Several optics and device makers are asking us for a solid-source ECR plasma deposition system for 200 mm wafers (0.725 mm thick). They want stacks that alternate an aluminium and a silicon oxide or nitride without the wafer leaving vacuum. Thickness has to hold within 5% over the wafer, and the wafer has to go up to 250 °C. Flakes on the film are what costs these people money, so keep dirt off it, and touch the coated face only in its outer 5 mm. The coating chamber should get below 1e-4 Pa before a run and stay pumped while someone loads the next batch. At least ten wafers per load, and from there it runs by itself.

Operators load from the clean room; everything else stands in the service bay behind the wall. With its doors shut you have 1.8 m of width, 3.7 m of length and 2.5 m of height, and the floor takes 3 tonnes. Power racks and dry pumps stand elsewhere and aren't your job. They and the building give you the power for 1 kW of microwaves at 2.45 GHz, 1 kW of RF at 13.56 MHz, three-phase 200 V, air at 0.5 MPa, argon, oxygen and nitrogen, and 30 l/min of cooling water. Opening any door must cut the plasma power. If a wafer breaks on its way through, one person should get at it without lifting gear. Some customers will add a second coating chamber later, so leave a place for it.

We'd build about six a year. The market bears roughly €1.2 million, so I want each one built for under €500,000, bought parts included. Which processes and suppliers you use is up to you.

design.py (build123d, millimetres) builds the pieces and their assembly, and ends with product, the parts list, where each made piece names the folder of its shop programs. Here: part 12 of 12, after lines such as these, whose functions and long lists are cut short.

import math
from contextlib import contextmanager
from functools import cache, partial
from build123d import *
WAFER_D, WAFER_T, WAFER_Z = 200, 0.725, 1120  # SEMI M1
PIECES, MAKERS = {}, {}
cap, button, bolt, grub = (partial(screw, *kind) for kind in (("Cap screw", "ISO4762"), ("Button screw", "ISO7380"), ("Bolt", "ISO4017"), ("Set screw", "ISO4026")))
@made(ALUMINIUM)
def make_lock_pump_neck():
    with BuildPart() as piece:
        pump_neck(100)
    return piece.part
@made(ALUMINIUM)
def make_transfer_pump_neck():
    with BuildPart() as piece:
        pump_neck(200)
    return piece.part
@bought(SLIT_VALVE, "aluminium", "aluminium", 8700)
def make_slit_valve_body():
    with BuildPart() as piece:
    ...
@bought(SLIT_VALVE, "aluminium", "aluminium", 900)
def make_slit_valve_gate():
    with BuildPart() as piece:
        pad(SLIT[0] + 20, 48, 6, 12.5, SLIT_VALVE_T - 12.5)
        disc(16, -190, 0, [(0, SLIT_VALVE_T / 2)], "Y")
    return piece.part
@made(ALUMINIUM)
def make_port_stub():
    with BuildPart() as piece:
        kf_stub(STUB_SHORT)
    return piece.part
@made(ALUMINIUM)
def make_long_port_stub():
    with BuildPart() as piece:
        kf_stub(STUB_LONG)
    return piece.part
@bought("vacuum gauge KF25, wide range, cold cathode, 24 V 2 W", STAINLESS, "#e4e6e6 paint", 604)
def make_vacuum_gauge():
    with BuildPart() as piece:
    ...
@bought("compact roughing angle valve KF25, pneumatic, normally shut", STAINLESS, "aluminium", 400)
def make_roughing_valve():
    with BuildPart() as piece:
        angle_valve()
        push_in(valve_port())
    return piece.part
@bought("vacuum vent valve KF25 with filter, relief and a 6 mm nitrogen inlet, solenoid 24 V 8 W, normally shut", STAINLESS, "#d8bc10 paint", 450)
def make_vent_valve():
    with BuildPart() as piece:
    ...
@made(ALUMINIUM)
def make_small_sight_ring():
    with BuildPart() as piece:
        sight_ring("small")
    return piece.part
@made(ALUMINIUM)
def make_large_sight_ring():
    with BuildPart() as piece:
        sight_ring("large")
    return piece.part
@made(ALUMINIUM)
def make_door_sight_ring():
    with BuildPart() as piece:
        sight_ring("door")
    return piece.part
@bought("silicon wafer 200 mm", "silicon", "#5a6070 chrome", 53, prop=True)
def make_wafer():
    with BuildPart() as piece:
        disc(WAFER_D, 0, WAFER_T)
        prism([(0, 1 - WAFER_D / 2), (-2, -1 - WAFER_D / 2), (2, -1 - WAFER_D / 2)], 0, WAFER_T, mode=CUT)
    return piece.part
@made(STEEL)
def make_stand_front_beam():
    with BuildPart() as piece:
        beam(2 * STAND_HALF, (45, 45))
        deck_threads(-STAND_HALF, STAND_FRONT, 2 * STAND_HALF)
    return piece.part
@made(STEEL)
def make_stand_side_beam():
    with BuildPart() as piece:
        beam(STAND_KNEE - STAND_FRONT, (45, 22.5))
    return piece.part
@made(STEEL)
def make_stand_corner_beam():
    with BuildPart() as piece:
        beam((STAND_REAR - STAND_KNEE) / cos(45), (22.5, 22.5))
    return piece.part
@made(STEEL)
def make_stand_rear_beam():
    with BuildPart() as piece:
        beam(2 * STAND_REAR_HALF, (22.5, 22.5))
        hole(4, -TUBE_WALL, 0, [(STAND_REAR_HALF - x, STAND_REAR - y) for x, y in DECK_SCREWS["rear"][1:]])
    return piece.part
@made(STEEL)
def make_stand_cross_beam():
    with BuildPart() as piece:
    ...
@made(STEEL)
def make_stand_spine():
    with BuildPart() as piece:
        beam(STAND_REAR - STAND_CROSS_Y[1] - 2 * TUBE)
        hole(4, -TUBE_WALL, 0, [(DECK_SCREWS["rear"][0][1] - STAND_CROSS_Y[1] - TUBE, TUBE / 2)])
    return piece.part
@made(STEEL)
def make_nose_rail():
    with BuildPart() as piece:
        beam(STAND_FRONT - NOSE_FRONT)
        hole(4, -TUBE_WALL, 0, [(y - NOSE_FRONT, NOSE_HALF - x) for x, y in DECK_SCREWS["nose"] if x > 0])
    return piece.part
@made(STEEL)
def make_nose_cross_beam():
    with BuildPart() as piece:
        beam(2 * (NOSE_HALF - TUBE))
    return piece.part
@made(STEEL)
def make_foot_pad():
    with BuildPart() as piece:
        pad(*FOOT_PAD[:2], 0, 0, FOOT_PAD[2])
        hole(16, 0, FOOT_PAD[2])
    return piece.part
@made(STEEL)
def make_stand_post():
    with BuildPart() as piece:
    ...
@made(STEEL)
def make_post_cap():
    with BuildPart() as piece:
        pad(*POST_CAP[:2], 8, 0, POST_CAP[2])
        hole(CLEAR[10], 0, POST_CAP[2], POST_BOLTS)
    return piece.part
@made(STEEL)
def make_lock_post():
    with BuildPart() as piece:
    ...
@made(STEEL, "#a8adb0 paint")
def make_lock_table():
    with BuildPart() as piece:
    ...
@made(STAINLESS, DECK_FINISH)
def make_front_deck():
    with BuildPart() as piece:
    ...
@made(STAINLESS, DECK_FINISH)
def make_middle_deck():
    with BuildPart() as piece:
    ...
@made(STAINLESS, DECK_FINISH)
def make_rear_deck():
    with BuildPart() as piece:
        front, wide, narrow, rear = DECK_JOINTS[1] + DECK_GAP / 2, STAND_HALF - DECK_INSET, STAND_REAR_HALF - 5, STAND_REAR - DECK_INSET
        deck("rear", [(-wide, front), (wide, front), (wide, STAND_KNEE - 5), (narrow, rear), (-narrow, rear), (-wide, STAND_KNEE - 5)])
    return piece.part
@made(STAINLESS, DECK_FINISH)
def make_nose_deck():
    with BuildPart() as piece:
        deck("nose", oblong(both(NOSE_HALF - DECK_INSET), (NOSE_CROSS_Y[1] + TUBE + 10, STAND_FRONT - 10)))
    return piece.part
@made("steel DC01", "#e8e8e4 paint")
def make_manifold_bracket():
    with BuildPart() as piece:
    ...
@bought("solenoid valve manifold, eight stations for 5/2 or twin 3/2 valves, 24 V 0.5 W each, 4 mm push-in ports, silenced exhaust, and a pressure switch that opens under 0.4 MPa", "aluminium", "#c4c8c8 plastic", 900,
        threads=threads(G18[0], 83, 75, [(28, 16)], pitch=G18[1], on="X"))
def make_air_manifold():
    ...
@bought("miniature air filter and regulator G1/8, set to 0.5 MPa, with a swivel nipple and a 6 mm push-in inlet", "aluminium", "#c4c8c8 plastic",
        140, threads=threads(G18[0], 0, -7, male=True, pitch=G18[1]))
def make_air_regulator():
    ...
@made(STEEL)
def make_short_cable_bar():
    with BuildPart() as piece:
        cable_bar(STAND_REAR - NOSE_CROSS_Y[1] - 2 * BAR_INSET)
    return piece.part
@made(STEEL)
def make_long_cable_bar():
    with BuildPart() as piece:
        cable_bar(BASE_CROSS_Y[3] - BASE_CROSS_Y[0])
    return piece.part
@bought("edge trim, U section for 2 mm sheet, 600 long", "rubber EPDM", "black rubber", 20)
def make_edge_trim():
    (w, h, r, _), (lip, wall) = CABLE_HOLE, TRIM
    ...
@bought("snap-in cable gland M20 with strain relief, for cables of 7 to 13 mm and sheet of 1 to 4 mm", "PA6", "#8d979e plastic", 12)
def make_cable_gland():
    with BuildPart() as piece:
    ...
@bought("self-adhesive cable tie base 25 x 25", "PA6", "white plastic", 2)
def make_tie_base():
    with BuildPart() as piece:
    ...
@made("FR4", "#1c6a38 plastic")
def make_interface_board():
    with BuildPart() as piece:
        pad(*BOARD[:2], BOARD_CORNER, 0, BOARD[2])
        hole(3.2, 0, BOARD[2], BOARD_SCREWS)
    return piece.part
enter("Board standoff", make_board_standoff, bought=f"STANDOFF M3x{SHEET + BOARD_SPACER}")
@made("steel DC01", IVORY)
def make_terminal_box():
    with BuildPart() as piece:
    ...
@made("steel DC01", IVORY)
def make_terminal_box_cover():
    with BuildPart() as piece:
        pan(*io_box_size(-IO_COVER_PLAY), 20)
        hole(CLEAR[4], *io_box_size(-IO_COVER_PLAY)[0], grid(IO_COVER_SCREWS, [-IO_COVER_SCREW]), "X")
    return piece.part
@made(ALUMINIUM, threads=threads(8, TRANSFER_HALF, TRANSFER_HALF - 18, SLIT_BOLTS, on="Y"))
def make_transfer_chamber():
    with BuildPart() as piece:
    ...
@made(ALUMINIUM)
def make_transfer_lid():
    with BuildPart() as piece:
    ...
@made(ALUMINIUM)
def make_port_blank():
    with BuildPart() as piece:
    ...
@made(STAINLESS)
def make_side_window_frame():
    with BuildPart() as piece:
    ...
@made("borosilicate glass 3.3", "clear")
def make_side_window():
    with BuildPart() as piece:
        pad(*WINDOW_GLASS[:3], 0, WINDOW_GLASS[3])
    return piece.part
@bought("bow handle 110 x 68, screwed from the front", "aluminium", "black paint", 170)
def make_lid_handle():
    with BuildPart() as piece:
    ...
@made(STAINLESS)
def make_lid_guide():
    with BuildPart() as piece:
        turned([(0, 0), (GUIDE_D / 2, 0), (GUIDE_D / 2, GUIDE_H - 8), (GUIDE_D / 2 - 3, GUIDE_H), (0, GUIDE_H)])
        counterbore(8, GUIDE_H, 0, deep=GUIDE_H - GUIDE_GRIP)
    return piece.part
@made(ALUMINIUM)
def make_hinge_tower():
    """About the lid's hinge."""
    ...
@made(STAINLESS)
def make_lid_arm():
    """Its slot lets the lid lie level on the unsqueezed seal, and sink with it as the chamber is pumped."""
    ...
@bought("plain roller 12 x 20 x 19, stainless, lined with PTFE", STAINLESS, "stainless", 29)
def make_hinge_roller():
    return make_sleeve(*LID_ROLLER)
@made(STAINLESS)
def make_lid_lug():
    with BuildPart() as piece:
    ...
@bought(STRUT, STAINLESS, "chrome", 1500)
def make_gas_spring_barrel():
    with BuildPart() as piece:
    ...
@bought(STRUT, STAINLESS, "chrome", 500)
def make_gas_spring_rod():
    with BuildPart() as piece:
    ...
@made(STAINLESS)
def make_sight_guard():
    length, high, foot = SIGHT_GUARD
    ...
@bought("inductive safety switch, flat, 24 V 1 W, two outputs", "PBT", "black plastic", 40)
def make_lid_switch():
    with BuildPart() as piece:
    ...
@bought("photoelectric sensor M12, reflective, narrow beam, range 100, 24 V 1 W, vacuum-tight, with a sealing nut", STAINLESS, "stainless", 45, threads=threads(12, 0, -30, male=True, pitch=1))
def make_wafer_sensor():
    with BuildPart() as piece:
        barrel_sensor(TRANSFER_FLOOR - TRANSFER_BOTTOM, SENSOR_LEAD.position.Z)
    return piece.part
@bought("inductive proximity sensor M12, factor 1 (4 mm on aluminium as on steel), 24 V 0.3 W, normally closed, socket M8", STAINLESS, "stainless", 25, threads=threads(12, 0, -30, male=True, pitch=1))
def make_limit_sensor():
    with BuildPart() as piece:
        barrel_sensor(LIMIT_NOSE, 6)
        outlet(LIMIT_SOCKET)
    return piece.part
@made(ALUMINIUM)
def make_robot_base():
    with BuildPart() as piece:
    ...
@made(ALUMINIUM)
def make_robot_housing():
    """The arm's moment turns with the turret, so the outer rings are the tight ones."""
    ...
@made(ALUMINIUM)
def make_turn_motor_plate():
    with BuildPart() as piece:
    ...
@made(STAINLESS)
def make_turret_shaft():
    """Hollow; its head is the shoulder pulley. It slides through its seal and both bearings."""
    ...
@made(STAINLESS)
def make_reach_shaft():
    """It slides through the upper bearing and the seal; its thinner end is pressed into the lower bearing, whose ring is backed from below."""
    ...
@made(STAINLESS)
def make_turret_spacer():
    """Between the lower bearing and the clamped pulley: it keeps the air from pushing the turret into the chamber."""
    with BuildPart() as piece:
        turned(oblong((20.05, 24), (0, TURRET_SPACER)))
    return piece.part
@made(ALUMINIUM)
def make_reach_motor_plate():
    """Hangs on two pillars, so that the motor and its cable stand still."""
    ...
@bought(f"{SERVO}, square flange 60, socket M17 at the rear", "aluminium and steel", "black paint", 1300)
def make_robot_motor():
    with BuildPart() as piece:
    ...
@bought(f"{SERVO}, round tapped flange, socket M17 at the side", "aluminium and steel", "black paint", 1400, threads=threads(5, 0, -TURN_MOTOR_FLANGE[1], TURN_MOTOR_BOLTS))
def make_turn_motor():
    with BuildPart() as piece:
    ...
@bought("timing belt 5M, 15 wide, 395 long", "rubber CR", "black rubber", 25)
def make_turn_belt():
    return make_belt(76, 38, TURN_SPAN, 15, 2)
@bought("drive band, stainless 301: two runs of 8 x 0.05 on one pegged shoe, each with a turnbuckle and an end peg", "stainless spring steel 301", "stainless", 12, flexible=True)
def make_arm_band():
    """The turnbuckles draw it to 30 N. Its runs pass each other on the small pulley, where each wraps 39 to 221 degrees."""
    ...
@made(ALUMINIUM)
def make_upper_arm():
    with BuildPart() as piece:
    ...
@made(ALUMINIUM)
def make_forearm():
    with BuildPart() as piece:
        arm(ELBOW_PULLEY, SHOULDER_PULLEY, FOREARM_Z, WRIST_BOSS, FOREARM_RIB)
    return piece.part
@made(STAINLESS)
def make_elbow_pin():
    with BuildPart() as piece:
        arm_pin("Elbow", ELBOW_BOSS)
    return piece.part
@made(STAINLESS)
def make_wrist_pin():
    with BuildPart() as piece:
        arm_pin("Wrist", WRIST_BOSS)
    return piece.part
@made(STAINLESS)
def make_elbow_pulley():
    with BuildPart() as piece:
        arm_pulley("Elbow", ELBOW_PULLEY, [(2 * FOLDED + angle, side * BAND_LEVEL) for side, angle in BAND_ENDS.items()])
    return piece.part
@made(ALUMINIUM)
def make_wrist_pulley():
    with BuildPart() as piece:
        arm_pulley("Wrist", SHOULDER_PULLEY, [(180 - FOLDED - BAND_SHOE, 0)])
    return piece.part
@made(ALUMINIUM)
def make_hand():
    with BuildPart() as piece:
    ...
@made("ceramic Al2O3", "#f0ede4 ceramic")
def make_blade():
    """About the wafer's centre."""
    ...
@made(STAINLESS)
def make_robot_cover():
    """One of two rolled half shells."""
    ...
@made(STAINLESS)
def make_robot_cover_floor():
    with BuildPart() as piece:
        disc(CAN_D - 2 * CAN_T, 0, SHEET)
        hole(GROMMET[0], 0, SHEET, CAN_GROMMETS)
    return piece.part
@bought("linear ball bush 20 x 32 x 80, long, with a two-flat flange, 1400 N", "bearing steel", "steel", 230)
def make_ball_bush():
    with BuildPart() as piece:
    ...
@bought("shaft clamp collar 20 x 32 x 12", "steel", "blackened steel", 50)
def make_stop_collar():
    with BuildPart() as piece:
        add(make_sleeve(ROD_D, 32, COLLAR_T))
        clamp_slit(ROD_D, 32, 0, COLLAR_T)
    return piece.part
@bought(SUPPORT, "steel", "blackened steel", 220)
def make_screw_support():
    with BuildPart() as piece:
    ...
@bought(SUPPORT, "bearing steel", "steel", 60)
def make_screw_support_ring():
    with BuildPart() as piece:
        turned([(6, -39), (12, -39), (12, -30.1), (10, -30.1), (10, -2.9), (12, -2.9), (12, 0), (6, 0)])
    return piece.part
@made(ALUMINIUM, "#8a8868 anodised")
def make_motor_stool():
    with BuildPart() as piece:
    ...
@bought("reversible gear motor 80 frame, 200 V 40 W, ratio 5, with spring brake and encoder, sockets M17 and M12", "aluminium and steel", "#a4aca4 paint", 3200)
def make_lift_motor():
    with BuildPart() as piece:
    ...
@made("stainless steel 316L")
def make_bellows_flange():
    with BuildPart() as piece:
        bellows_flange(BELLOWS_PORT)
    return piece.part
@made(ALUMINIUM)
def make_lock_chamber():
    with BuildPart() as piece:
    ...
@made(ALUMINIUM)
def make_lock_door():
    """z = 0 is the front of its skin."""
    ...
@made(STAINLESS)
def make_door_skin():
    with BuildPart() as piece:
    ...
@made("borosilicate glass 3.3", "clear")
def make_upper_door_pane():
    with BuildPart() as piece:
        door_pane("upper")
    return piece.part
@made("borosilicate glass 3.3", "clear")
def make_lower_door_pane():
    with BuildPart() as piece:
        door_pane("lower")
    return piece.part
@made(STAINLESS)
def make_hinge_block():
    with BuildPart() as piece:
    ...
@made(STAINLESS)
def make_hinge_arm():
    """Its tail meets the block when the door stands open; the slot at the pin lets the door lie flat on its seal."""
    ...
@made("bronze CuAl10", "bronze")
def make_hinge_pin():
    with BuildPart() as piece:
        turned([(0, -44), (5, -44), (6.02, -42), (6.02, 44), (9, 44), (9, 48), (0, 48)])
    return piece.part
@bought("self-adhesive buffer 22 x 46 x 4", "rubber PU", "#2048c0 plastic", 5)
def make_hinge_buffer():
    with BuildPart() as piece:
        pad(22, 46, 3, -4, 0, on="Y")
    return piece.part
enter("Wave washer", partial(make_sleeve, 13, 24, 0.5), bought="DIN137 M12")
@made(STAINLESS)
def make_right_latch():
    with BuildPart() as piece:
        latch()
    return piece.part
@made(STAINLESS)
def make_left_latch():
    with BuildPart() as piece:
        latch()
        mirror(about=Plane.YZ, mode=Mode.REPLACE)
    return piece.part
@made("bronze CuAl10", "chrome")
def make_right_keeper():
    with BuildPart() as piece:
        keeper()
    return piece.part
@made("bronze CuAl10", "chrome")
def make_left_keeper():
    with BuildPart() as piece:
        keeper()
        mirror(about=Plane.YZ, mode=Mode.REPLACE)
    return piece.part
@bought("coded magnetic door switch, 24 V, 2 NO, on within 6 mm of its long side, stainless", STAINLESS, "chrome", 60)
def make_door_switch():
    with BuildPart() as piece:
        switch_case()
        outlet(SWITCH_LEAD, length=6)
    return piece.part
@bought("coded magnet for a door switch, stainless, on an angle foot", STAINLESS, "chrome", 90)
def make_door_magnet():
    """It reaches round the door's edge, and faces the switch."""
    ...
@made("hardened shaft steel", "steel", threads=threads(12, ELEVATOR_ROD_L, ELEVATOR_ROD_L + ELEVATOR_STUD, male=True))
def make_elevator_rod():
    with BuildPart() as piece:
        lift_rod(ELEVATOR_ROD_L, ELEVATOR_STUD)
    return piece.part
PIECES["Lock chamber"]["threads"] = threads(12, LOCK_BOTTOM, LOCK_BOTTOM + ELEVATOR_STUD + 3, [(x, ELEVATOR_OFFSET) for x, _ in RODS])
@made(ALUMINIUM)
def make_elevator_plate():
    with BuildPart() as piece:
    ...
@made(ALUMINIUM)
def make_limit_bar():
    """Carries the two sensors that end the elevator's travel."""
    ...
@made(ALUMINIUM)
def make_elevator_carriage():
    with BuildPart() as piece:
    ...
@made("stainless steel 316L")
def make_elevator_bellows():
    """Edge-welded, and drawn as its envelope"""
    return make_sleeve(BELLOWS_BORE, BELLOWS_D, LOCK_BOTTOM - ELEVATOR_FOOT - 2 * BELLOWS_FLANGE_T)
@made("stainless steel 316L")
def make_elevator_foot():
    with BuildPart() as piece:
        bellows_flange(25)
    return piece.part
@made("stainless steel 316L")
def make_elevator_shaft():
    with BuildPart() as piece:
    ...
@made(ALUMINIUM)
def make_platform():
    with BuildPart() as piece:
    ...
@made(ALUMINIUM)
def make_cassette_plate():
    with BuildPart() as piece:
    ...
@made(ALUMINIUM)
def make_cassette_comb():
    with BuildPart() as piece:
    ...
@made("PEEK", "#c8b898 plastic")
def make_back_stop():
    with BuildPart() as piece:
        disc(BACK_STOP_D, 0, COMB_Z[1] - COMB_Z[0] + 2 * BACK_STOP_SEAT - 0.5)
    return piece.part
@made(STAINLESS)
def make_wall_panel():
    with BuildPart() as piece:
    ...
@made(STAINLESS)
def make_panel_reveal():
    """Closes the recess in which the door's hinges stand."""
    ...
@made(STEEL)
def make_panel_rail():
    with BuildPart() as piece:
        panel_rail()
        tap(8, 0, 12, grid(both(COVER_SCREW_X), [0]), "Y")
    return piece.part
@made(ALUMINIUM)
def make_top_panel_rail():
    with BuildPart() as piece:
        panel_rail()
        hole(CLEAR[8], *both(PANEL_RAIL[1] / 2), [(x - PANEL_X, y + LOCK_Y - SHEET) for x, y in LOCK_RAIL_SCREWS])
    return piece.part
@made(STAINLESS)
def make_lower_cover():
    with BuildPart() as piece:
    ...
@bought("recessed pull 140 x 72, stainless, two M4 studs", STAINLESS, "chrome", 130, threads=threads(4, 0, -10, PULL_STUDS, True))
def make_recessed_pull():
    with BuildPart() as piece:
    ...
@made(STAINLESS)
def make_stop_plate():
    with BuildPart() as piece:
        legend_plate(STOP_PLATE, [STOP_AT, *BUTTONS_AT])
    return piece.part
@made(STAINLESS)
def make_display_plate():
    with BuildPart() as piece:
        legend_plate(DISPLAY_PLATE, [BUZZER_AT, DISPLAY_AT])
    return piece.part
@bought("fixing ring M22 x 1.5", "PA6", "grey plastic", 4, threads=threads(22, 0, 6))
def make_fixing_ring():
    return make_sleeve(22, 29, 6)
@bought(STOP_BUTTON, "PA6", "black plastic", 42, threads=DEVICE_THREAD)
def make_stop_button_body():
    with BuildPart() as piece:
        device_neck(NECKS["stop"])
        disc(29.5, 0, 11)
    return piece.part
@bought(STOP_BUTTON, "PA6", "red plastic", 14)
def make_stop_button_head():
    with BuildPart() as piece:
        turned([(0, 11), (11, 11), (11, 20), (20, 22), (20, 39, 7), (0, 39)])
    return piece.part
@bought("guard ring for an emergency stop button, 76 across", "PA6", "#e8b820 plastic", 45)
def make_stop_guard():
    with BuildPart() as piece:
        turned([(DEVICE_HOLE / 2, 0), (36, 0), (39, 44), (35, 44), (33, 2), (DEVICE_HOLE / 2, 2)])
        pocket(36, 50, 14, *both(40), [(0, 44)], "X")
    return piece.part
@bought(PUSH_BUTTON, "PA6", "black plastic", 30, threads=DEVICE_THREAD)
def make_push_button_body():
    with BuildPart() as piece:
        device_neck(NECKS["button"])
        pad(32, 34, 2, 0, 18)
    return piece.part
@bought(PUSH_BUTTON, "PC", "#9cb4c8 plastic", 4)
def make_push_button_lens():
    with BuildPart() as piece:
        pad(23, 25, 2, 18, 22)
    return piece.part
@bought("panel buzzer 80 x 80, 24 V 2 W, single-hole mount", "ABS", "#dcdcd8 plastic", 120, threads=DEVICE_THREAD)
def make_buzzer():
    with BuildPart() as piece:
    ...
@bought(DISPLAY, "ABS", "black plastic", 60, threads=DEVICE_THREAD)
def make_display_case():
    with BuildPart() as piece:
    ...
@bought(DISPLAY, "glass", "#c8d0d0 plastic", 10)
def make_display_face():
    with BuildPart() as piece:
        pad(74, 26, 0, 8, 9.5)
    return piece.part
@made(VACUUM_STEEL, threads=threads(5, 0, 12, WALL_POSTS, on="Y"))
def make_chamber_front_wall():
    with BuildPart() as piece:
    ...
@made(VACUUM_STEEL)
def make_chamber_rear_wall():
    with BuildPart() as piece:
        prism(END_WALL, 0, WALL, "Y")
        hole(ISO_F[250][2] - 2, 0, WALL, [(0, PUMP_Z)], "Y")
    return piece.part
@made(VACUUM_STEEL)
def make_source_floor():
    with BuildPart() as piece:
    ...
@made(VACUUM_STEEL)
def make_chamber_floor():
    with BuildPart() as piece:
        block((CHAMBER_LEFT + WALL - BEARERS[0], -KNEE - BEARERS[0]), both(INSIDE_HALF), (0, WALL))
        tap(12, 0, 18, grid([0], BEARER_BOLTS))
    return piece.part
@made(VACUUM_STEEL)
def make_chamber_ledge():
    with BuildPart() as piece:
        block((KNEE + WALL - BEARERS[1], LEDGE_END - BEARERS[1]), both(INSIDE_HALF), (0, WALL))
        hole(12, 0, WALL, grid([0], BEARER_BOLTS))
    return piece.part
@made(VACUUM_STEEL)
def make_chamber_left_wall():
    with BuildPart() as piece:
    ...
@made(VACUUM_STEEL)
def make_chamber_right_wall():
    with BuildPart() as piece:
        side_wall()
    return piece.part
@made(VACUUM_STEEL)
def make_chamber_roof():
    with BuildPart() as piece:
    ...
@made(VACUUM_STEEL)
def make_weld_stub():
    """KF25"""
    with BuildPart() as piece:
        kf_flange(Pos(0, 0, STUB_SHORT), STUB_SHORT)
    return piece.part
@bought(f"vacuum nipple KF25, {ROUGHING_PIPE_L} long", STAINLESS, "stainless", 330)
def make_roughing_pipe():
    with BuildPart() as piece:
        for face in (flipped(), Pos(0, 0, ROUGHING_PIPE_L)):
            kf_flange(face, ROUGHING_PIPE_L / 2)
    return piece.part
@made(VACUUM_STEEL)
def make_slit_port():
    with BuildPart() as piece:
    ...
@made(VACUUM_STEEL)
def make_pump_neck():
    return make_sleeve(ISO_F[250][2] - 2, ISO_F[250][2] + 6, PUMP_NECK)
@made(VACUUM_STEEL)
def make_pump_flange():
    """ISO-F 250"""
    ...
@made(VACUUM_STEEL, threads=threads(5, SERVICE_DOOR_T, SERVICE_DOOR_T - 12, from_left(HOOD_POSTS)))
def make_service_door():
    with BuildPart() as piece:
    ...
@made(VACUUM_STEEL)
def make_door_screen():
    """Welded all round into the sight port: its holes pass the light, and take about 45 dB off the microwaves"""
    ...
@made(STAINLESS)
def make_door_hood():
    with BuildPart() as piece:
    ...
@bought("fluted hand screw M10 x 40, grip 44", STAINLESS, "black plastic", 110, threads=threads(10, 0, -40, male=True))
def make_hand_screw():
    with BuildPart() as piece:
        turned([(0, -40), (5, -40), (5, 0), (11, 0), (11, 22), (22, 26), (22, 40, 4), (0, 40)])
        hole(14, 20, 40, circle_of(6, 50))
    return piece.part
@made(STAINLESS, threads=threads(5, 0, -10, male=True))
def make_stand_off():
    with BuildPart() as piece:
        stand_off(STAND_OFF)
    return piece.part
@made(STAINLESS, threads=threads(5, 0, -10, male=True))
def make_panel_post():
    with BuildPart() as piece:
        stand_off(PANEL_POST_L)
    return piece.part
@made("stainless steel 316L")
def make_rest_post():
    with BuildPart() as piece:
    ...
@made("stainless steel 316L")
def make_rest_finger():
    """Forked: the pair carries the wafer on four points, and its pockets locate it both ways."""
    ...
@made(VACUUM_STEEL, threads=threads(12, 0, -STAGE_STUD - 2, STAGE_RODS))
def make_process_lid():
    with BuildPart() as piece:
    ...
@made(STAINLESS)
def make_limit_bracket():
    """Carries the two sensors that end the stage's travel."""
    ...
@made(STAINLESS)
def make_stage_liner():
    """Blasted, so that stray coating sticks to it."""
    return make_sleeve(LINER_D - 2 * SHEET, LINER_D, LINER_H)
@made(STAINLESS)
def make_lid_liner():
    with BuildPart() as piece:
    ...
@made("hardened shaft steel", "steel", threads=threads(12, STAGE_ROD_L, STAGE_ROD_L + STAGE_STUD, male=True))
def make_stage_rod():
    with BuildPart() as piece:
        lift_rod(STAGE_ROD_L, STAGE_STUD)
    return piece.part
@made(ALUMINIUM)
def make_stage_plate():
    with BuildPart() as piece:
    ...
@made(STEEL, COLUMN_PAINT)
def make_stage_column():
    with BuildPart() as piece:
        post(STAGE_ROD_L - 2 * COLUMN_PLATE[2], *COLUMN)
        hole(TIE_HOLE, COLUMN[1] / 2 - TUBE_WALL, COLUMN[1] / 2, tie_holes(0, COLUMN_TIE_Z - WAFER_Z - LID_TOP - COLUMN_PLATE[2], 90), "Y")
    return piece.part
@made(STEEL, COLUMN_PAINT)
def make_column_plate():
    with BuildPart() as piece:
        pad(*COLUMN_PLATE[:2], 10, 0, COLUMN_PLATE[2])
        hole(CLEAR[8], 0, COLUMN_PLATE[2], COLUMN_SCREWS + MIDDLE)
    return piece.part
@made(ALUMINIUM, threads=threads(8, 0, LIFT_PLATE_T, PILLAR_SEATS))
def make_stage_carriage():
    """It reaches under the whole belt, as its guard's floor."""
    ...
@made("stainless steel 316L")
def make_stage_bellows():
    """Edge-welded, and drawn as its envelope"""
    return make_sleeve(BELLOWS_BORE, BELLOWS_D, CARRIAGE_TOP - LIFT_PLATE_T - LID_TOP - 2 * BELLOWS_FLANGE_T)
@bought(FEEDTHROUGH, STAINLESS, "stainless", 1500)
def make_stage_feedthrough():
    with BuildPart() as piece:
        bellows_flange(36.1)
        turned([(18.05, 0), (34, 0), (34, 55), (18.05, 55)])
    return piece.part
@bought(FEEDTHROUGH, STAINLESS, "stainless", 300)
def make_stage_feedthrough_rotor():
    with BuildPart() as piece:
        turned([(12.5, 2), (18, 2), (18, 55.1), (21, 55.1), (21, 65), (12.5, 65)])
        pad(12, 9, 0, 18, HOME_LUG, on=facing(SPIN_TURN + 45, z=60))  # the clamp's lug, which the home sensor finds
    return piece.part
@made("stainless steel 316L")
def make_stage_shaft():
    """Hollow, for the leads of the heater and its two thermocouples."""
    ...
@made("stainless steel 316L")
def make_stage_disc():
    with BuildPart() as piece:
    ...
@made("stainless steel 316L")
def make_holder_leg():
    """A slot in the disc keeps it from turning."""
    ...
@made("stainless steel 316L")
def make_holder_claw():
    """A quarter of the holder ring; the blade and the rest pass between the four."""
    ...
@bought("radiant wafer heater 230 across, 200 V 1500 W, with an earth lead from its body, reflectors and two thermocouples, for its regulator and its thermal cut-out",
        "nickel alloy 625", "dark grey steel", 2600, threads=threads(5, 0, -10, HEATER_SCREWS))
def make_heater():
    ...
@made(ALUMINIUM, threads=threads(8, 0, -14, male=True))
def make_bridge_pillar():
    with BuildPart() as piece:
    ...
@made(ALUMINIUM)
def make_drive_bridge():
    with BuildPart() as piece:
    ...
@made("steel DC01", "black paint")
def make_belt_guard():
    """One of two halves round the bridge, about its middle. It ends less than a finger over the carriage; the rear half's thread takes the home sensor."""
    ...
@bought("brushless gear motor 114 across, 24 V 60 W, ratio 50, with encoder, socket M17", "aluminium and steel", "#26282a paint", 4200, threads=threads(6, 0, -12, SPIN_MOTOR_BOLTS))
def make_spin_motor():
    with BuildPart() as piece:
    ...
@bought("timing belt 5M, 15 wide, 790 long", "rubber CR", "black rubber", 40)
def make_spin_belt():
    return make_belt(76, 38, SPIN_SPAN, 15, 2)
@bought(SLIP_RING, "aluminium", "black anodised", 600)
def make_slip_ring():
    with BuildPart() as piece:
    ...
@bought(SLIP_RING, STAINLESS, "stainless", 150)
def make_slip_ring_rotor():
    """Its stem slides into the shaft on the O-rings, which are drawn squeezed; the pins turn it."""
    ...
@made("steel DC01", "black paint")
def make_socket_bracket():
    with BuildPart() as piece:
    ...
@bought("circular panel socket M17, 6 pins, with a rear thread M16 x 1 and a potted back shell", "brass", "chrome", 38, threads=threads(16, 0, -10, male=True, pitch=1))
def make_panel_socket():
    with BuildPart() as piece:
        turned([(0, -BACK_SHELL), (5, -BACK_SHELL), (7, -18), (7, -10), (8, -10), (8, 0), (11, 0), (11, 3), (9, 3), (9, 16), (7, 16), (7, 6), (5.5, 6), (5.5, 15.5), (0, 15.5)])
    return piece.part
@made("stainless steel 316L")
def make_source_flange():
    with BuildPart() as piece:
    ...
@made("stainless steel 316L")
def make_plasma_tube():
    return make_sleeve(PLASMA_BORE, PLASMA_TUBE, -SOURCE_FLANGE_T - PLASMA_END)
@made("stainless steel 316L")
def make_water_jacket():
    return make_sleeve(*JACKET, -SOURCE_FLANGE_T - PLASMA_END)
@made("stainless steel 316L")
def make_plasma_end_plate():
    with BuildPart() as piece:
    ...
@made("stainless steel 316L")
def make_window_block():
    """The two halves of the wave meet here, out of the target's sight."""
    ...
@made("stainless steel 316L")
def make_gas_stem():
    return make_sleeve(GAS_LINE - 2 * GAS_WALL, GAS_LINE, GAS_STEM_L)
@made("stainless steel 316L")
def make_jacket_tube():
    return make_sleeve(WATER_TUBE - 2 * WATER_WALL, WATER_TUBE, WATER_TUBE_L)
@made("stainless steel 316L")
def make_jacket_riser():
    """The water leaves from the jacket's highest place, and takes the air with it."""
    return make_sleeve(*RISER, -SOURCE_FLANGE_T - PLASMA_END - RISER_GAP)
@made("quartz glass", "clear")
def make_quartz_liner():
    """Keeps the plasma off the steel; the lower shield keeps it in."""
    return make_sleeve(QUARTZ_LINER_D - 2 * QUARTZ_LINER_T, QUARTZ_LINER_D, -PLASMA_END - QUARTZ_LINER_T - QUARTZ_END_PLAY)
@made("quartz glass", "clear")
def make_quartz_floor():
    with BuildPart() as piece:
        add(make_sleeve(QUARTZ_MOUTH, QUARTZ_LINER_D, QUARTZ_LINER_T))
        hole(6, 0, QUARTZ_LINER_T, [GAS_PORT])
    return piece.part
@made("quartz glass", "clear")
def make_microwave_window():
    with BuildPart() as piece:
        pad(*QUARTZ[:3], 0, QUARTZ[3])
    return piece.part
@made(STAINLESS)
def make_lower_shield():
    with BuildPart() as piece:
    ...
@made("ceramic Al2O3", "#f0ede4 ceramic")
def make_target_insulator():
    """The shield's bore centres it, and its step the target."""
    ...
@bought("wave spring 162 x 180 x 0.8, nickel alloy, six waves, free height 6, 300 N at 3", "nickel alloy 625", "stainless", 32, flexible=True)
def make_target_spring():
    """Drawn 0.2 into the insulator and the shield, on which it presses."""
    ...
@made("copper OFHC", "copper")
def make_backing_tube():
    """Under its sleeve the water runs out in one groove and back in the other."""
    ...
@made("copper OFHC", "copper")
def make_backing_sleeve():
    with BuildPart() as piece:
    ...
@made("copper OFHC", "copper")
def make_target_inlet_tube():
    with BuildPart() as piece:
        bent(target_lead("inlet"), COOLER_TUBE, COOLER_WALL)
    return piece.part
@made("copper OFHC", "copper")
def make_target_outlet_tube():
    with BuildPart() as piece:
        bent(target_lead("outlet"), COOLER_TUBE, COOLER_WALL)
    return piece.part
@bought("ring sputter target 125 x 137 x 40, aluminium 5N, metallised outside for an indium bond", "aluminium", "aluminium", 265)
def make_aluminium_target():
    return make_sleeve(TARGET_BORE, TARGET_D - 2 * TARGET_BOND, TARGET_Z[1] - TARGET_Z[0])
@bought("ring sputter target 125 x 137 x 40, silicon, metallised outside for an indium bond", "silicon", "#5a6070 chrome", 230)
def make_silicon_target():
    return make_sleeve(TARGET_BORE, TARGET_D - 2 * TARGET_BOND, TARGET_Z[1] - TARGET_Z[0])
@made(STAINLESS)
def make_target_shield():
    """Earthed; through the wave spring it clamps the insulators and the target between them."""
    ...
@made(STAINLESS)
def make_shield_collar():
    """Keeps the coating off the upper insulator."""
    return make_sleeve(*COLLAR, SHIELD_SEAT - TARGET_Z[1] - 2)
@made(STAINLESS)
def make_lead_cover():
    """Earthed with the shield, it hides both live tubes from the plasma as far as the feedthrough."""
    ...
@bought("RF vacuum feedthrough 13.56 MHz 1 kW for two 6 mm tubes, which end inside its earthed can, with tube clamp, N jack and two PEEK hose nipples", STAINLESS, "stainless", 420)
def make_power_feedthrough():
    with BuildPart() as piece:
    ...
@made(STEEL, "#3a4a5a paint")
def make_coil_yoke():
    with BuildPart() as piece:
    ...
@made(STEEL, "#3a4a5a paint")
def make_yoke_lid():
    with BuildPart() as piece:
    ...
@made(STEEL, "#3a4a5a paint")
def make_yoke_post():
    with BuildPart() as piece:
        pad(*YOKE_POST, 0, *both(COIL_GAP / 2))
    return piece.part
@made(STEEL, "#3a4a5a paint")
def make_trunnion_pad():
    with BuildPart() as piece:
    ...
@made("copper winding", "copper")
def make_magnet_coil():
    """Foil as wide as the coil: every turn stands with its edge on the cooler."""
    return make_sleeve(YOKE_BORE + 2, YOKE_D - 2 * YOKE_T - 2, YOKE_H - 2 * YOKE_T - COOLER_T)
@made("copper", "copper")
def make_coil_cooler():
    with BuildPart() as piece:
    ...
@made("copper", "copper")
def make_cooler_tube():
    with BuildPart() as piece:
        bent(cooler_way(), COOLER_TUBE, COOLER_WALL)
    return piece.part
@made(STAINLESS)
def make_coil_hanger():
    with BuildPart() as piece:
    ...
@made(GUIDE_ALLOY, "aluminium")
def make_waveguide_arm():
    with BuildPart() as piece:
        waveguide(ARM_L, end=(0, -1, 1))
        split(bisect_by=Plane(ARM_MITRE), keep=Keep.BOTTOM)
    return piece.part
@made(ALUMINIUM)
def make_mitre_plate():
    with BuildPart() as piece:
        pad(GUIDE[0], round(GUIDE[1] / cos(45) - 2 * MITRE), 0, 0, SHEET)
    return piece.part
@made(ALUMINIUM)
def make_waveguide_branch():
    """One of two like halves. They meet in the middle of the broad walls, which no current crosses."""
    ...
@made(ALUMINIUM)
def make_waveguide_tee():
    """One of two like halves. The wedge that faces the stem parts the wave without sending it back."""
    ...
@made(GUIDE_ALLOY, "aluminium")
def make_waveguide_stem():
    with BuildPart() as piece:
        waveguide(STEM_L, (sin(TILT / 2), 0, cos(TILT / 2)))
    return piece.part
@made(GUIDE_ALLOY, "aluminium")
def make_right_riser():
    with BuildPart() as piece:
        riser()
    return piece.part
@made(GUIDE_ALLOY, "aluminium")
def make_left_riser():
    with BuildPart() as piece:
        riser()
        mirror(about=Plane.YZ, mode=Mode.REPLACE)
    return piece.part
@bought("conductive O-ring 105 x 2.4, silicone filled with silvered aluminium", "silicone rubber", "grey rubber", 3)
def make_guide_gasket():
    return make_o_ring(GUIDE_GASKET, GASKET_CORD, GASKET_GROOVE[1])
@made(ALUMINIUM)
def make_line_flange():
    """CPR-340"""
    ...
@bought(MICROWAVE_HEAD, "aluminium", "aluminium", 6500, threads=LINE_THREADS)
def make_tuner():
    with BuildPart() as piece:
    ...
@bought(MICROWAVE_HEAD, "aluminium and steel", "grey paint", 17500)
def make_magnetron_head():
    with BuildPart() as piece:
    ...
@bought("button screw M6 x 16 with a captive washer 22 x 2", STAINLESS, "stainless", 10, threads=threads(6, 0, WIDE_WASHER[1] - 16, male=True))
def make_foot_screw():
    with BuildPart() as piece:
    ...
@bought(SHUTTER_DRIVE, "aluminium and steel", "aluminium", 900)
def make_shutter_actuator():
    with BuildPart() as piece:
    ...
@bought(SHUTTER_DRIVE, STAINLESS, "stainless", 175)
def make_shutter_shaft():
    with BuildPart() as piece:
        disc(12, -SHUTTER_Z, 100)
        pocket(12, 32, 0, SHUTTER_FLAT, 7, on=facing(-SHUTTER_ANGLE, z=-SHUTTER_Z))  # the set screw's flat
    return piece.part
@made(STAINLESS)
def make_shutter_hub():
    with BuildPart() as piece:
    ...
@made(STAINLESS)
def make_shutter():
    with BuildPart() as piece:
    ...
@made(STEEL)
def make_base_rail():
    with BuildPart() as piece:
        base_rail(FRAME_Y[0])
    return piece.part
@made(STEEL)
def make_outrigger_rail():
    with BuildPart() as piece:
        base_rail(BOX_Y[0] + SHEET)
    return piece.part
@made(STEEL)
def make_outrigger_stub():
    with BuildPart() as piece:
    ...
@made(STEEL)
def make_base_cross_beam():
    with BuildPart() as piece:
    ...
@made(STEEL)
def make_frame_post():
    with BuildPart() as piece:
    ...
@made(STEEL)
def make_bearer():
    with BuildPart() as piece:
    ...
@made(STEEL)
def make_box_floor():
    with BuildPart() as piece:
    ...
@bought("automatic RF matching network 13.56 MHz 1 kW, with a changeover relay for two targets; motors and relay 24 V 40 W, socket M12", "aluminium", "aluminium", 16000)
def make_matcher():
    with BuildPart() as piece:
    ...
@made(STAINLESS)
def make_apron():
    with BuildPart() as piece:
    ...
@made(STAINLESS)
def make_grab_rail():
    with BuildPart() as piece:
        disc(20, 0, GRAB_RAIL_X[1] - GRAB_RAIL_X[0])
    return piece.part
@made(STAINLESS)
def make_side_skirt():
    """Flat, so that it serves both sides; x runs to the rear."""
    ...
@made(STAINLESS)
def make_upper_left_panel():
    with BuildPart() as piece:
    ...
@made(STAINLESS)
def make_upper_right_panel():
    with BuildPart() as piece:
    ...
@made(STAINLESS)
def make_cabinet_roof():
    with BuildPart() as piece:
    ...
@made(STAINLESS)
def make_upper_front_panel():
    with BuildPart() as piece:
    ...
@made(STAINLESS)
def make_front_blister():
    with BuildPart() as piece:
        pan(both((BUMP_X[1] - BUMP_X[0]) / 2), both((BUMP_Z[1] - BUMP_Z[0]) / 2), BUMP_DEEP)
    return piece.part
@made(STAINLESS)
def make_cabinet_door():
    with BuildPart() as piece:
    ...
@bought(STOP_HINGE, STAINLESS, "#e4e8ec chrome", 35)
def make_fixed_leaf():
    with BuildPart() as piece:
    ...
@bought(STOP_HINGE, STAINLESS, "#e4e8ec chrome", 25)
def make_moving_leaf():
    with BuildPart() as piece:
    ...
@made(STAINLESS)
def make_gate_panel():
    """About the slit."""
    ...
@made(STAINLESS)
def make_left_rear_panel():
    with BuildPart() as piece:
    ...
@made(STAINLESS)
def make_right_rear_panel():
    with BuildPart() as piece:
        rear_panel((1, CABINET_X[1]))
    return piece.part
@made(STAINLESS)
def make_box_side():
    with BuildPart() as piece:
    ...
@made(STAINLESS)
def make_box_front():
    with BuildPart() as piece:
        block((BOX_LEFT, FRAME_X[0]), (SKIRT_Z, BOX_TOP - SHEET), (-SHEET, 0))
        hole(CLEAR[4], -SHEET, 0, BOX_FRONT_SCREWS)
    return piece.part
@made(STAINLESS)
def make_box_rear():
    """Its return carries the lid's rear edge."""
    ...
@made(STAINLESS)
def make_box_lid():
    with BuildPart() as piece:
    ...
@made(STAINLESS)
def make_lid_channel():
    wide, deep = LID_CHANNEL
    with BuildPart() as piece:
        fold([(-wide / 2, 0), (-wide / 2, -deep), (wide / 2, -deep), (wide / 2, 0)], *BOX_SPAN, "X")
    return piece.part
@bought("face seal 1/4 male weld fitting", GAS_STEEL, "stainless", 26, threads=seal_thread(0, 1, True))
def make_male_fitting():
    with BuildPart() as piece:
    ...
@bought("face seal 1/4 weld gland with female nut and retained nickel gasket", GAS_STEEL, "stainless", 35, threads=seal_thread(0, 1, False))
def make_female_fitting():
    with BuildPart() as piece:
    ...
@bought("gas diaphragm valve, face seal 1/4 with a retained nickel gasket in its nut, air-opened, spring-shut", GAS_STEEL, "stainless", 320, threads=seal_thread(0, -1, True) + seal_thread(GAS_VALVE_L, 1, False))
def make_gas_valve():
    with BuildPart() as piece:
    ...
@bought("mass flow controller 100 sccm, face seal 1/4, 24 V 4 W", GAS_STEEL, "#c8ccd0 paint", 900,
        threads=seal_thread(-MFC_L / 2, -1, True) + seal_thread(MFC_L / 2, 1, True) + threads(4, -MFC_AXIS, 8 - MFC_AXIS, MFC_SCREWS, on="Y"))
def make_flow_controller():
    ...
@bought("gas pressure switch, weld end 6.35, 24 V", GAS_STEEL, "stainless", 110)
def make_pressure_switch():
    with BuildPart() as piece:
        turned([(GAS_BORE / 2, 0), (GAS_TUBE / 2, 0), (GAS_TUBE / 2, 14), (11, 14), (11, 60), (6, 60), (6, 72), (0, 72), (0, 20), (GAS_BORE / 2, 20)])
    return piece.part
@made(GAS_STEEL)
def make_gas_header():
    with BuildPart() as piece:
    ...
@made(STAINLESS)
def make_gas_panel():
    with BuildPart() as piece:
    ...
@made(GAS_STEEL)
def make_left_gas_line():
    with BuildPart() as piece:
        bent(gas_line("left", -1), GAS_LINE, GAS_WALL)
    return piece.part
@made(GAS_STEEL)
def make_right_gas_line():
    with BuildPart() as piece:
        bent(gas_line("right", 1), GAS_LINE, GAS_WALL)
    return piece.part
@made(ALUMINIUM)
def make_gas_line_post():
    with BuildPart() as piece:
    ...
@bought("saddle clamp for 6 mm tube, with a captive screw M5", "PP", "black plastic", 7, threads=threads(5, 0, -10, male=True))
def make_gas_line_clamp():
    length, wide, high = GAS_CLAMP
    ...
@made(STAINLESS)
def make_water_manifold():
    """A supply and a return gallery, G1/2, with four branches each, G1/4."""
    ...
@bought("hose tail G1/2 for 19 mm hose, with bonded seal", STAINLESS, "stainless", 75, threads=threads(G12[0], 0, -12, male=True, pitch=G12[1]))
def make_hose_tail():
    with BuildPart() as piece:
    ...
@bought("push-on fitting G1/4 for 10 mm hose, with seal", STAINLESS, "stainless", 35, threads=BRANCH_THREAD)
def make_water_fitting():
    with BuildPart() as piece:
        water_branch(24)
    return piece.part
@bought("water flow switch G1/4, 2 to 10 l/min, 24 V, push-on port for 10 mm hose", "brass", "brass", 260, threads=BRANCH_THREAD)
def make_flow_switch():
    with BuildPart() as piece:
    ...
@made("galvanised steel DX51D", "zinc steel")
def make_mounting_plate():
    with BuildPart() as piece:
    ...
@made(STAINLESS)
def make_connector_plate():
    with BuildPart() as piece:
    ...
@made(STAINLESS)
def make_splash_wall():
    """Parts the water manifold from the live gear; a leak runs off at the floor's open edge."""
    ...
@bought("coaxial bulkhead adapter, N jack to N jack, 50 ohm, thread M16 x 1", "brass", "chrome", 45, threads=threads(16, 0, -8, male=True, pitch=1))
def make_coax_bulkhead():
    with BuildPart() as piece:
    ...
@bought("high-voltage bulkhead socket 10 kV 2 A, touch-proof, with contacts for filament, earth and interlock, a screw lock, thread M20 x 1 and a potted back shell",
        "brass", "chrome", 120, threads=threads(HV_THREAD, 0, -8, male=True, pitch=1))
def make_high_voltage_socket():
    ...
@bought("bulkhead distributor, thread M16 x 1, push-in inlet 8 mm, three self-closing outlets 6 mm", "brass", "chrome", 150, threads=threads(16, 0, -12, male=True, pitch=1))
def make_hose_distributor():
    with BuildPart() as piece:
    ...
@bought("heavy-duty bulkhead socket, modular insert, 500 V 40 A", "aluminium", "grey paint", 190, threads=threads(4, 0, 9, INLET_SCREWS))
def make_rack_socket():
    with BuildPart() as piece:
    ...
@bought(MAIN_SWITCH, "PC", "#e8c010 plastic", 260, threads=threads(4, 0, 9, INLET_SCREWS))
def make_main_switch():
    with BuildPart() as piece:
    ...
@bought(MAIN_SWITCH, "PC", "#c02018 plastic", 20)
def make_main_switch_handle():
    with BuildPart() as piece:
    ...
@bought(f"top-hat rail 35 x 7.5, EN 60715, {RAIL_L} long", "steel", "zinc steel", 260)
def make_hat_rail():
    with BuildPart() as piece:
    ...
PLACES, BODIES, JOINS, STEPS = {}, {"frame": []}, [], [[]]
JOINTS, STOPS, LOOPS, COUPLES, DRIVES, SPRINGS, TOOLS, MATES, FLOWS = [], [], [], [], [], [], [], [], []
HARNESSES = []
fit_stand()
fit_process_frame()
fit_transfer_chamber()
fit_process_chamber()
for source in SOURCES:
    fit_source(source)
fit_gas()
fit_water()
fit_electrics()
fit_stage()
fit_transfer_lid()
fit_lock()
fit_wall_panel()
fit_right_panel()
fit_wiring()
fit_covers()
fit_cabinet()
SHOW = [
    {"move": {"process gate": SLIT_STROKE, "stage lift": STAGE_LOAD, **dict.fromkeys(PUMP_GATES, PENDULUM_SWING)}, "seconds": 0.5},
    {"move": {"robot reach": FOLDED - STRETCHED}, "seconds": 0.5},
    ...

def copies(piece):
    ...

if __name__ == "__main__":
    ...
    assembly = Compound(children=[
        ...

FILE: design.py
        *copies("Fixing ring"),  # Fixing ring
        *copies("Buzzer"),  # Buzzer
        *copies("Display case"),  # Display case
        *copies("Display face"),  # Display face
        *copies("Push button body"),  # Push button body
        *copies("Push button lens"),  # Push button lens
        *copies("Signal tower foot"),  # Signal tower foot
        *copies("Signal tower clear lamp"),  # Signal tower clear lamp
        *copies("Signal tower green lamp"),  # Signal tower green lamp
        *copies("Signal tower amber lamp"),  # Signal tower amber lamp
        *copies("Signal tower red lamp"),  # Signal tower red lamp
        *copies("Signal tower cap"),  # Signal tower cap
        *copies("Lower cover"),  # Lower cover
        *copies("Recessed pull"),  # Recessed pull
        *copies("Nut M4"),  # Nut M4
        *copies("Button screw M8x12"),  # Button screw M8x12
        *copies("Upper right panel"),  # Upper right panel
        *copies("Tie base"),  # Tie base
        *copies("Duct cover 800"),  # Duct cover 800
        *copies("Duct cover 205"),  # Duct cover 205
        *copies("Duct cover 710"),  # Duct cover 710
        *copies("Duct cover 500"),  # Duct cover 500
        *copies("Splash wall"),  # Splash wall
        *copies("Terminal box cover"),  # Terminal box cover
        *copies("Door hood"),  # Door hood
        *copies("Gate panel"),  # Gate panel
        *copies("Side skirt"),  # Side skirt
        *copies("Upper left panel"),  # Upper left panel
        *copies("Cabinet roof"),  # Cabinet roof
        *copies("Panel post"),  # Panel post
        *copies("Upper front panel"),  # Upper front panel
        *copies("Front blister"),  # Front blister
        *copies("Cabinet door"),  # Cabinet door
        *copies("Fixed leaf"),  # Fixed leaf
        *copies("Moving leaf"),  # Moving leaf
        *copies("Box side"),  # Box side
        *copies("Box front"),  # Box front
        *copies("Box lid"),  # Box lid
        *copies("Lid channel"),  # Lid channel
        *copies("Left rear panel"),  # Left rear panel
        *copies("Right rear panel"),  # Right rear panel
        *copies("Cable gland"),  # Cable gland
        *copies("Box rear"),  # Box rear
    ])
    product = {
        "name": "Solid-source ECR plasma deposition system",
        "yearly": 6,
        "pieces": {name: PIECES[name] for name in PLACES},
        "bodies": BODIES,
        "joins": JOINS,
        "joints": JOINTS,
        "stops": STOPS,
        "loops": LOOPS,
        "couples": COUPLES,
        "springs": SPRINGS,
        "drives": DRIVES,
        "tools": TOOLS,
        # Supplies, from racks that stand apart:
        #   three-phase 200 V 32 A, Rack socket-1, 4 x 6 mm2: main switch, two breakers of 10 A that also trip at 30 mA to earth, contactor
        #   signals and the racks' enable, Rack socket-2
        #   four coils, 28 A at about 30 V DC each, Rack socket-3, 10 mm2; each supply trips when its coil's voltage shows a winding over 120 C
        #   two magnetron heads, 4 kV 0.4 A, High voltage socket-1 and -2, rated 10 kV; an unplugged socket opens its supply's interlock
        #   both tuners and the matcher with its changeover relay, 24 V 1.7 A each and their bus, Rack socket-4
        #   RF 13.56 MHz 1 kW, Coax bulkhead-1: 50 ohm coax to the matcher, and on to each power feedthrough
        #   three turbo pumps, 2 to 5 A from their controllers, Rack socket-5: 8 x 0.75 screened
        #   air 0.5 MPa, Hose distributor-1: 6 mm hoses to the regulators of both air manifolds; nitrogen 0.1 MPa, Hose distributor-2: to the three vent valves
        # On the mounting plate: 24 V 20 A, from the first breaker; each branch has a fuse terminal.
        # Loads:
        #   two lift motors with brakes, 200 V 0.4 A: lift drives, behind the contactor; 7 x 0.75 and an encoder cable
        #   two robot motors and the spin motor, 24 V 5 A: servo drives; 8 x 0.75 screened
        #   interface board in the terminal box, 24 V 1.5 A, fused there: 2 x 0.75, and RS-485 to the controller. It serves, by 0.25 cables:
        #     the handler's air manifold (slit, pump and angle valves), two vent valves, signal tower, buzzer, display and the buttons' lamps
        #     two gauges, two wafer sensors, the cassette sensor, the elevator's two limits, the end switches of two slit and two pump gates, the air's pressure switch and two buttons
        #     a vent valve's 24 V passes through the shut switch of its chamber's pump gate, and a relay that the shut slit gate pulls in
        #   front stop button, lock door switch and lid switch: through that board to the safety relay, which drops the contactor, the drives' torque and the racks' enable; 6 x 0.25
        #   rear stop button, and the switches of the service door and the cabinet door: safety relay; 4 x 0.25
        #   heater, 200 V 7.5 A: second breaker, contactor, heater relay, slip ring, with a way of its own for the earth; 3 x 1.5; the controller reads one thermocouple, and the heat limiter, which drops the contactor, a second
        #   the stage's two limits, its home sensor and the process pump gate's end switches: controller inputs; 3 x 0.25. It vents only with that gate shut and the air's pressure up
        #   the process module's air manifold (shutters, pump, angle and gas valves) and vent valve, 24 V: a controller output for each solenoid; 12 x 0.25 and 2 x 0.25
        #   three flow controllers and the process gauge, 24 V, 0 to 10 V: the controller's analogue module; 4 x 0.25 screened
        #   pressure switch and four flow switches: controller inputs; it tells the safety relay that the water runs; 0.25
        "harnesses": HARNESSES,
        "order": STEPS[0],
        "show": SHOW,
        "spec": {
            "size": [1584, 3332, 2187],
            "grams": 2600000,
            "mates": MATES,
            "flows": FLOWS,
            "vacuum": ["Lock chamber-1", "Transfer chamber-1", "Chamber front wall-1", "Chamber rear wall-1", "Process lid-1", "Transfer lid-1",
                       "Lock door-1", "Service door-1", "Plasma tube-1", "Plasma tube-2"],
            "mbar": 3e-7,
            "bake_c": 80,
            "wetted": ["Plasma tube-1", "Microwave window-1", "Target shield-1", "Target insulator-1", "Shutter-1", "Stage liner-1", "Holder claw-1"],
            "meets": ["O2 plasma"],
            "wafer": WAFER_D,
            "range_c": [20, 300],
            "hot": {"Heater-1": 450},  # behind its reflectors, for a wafer at 300 C
            "rpm": 20,
            "volts": 200,
            "watts": 9000,
        },
    }
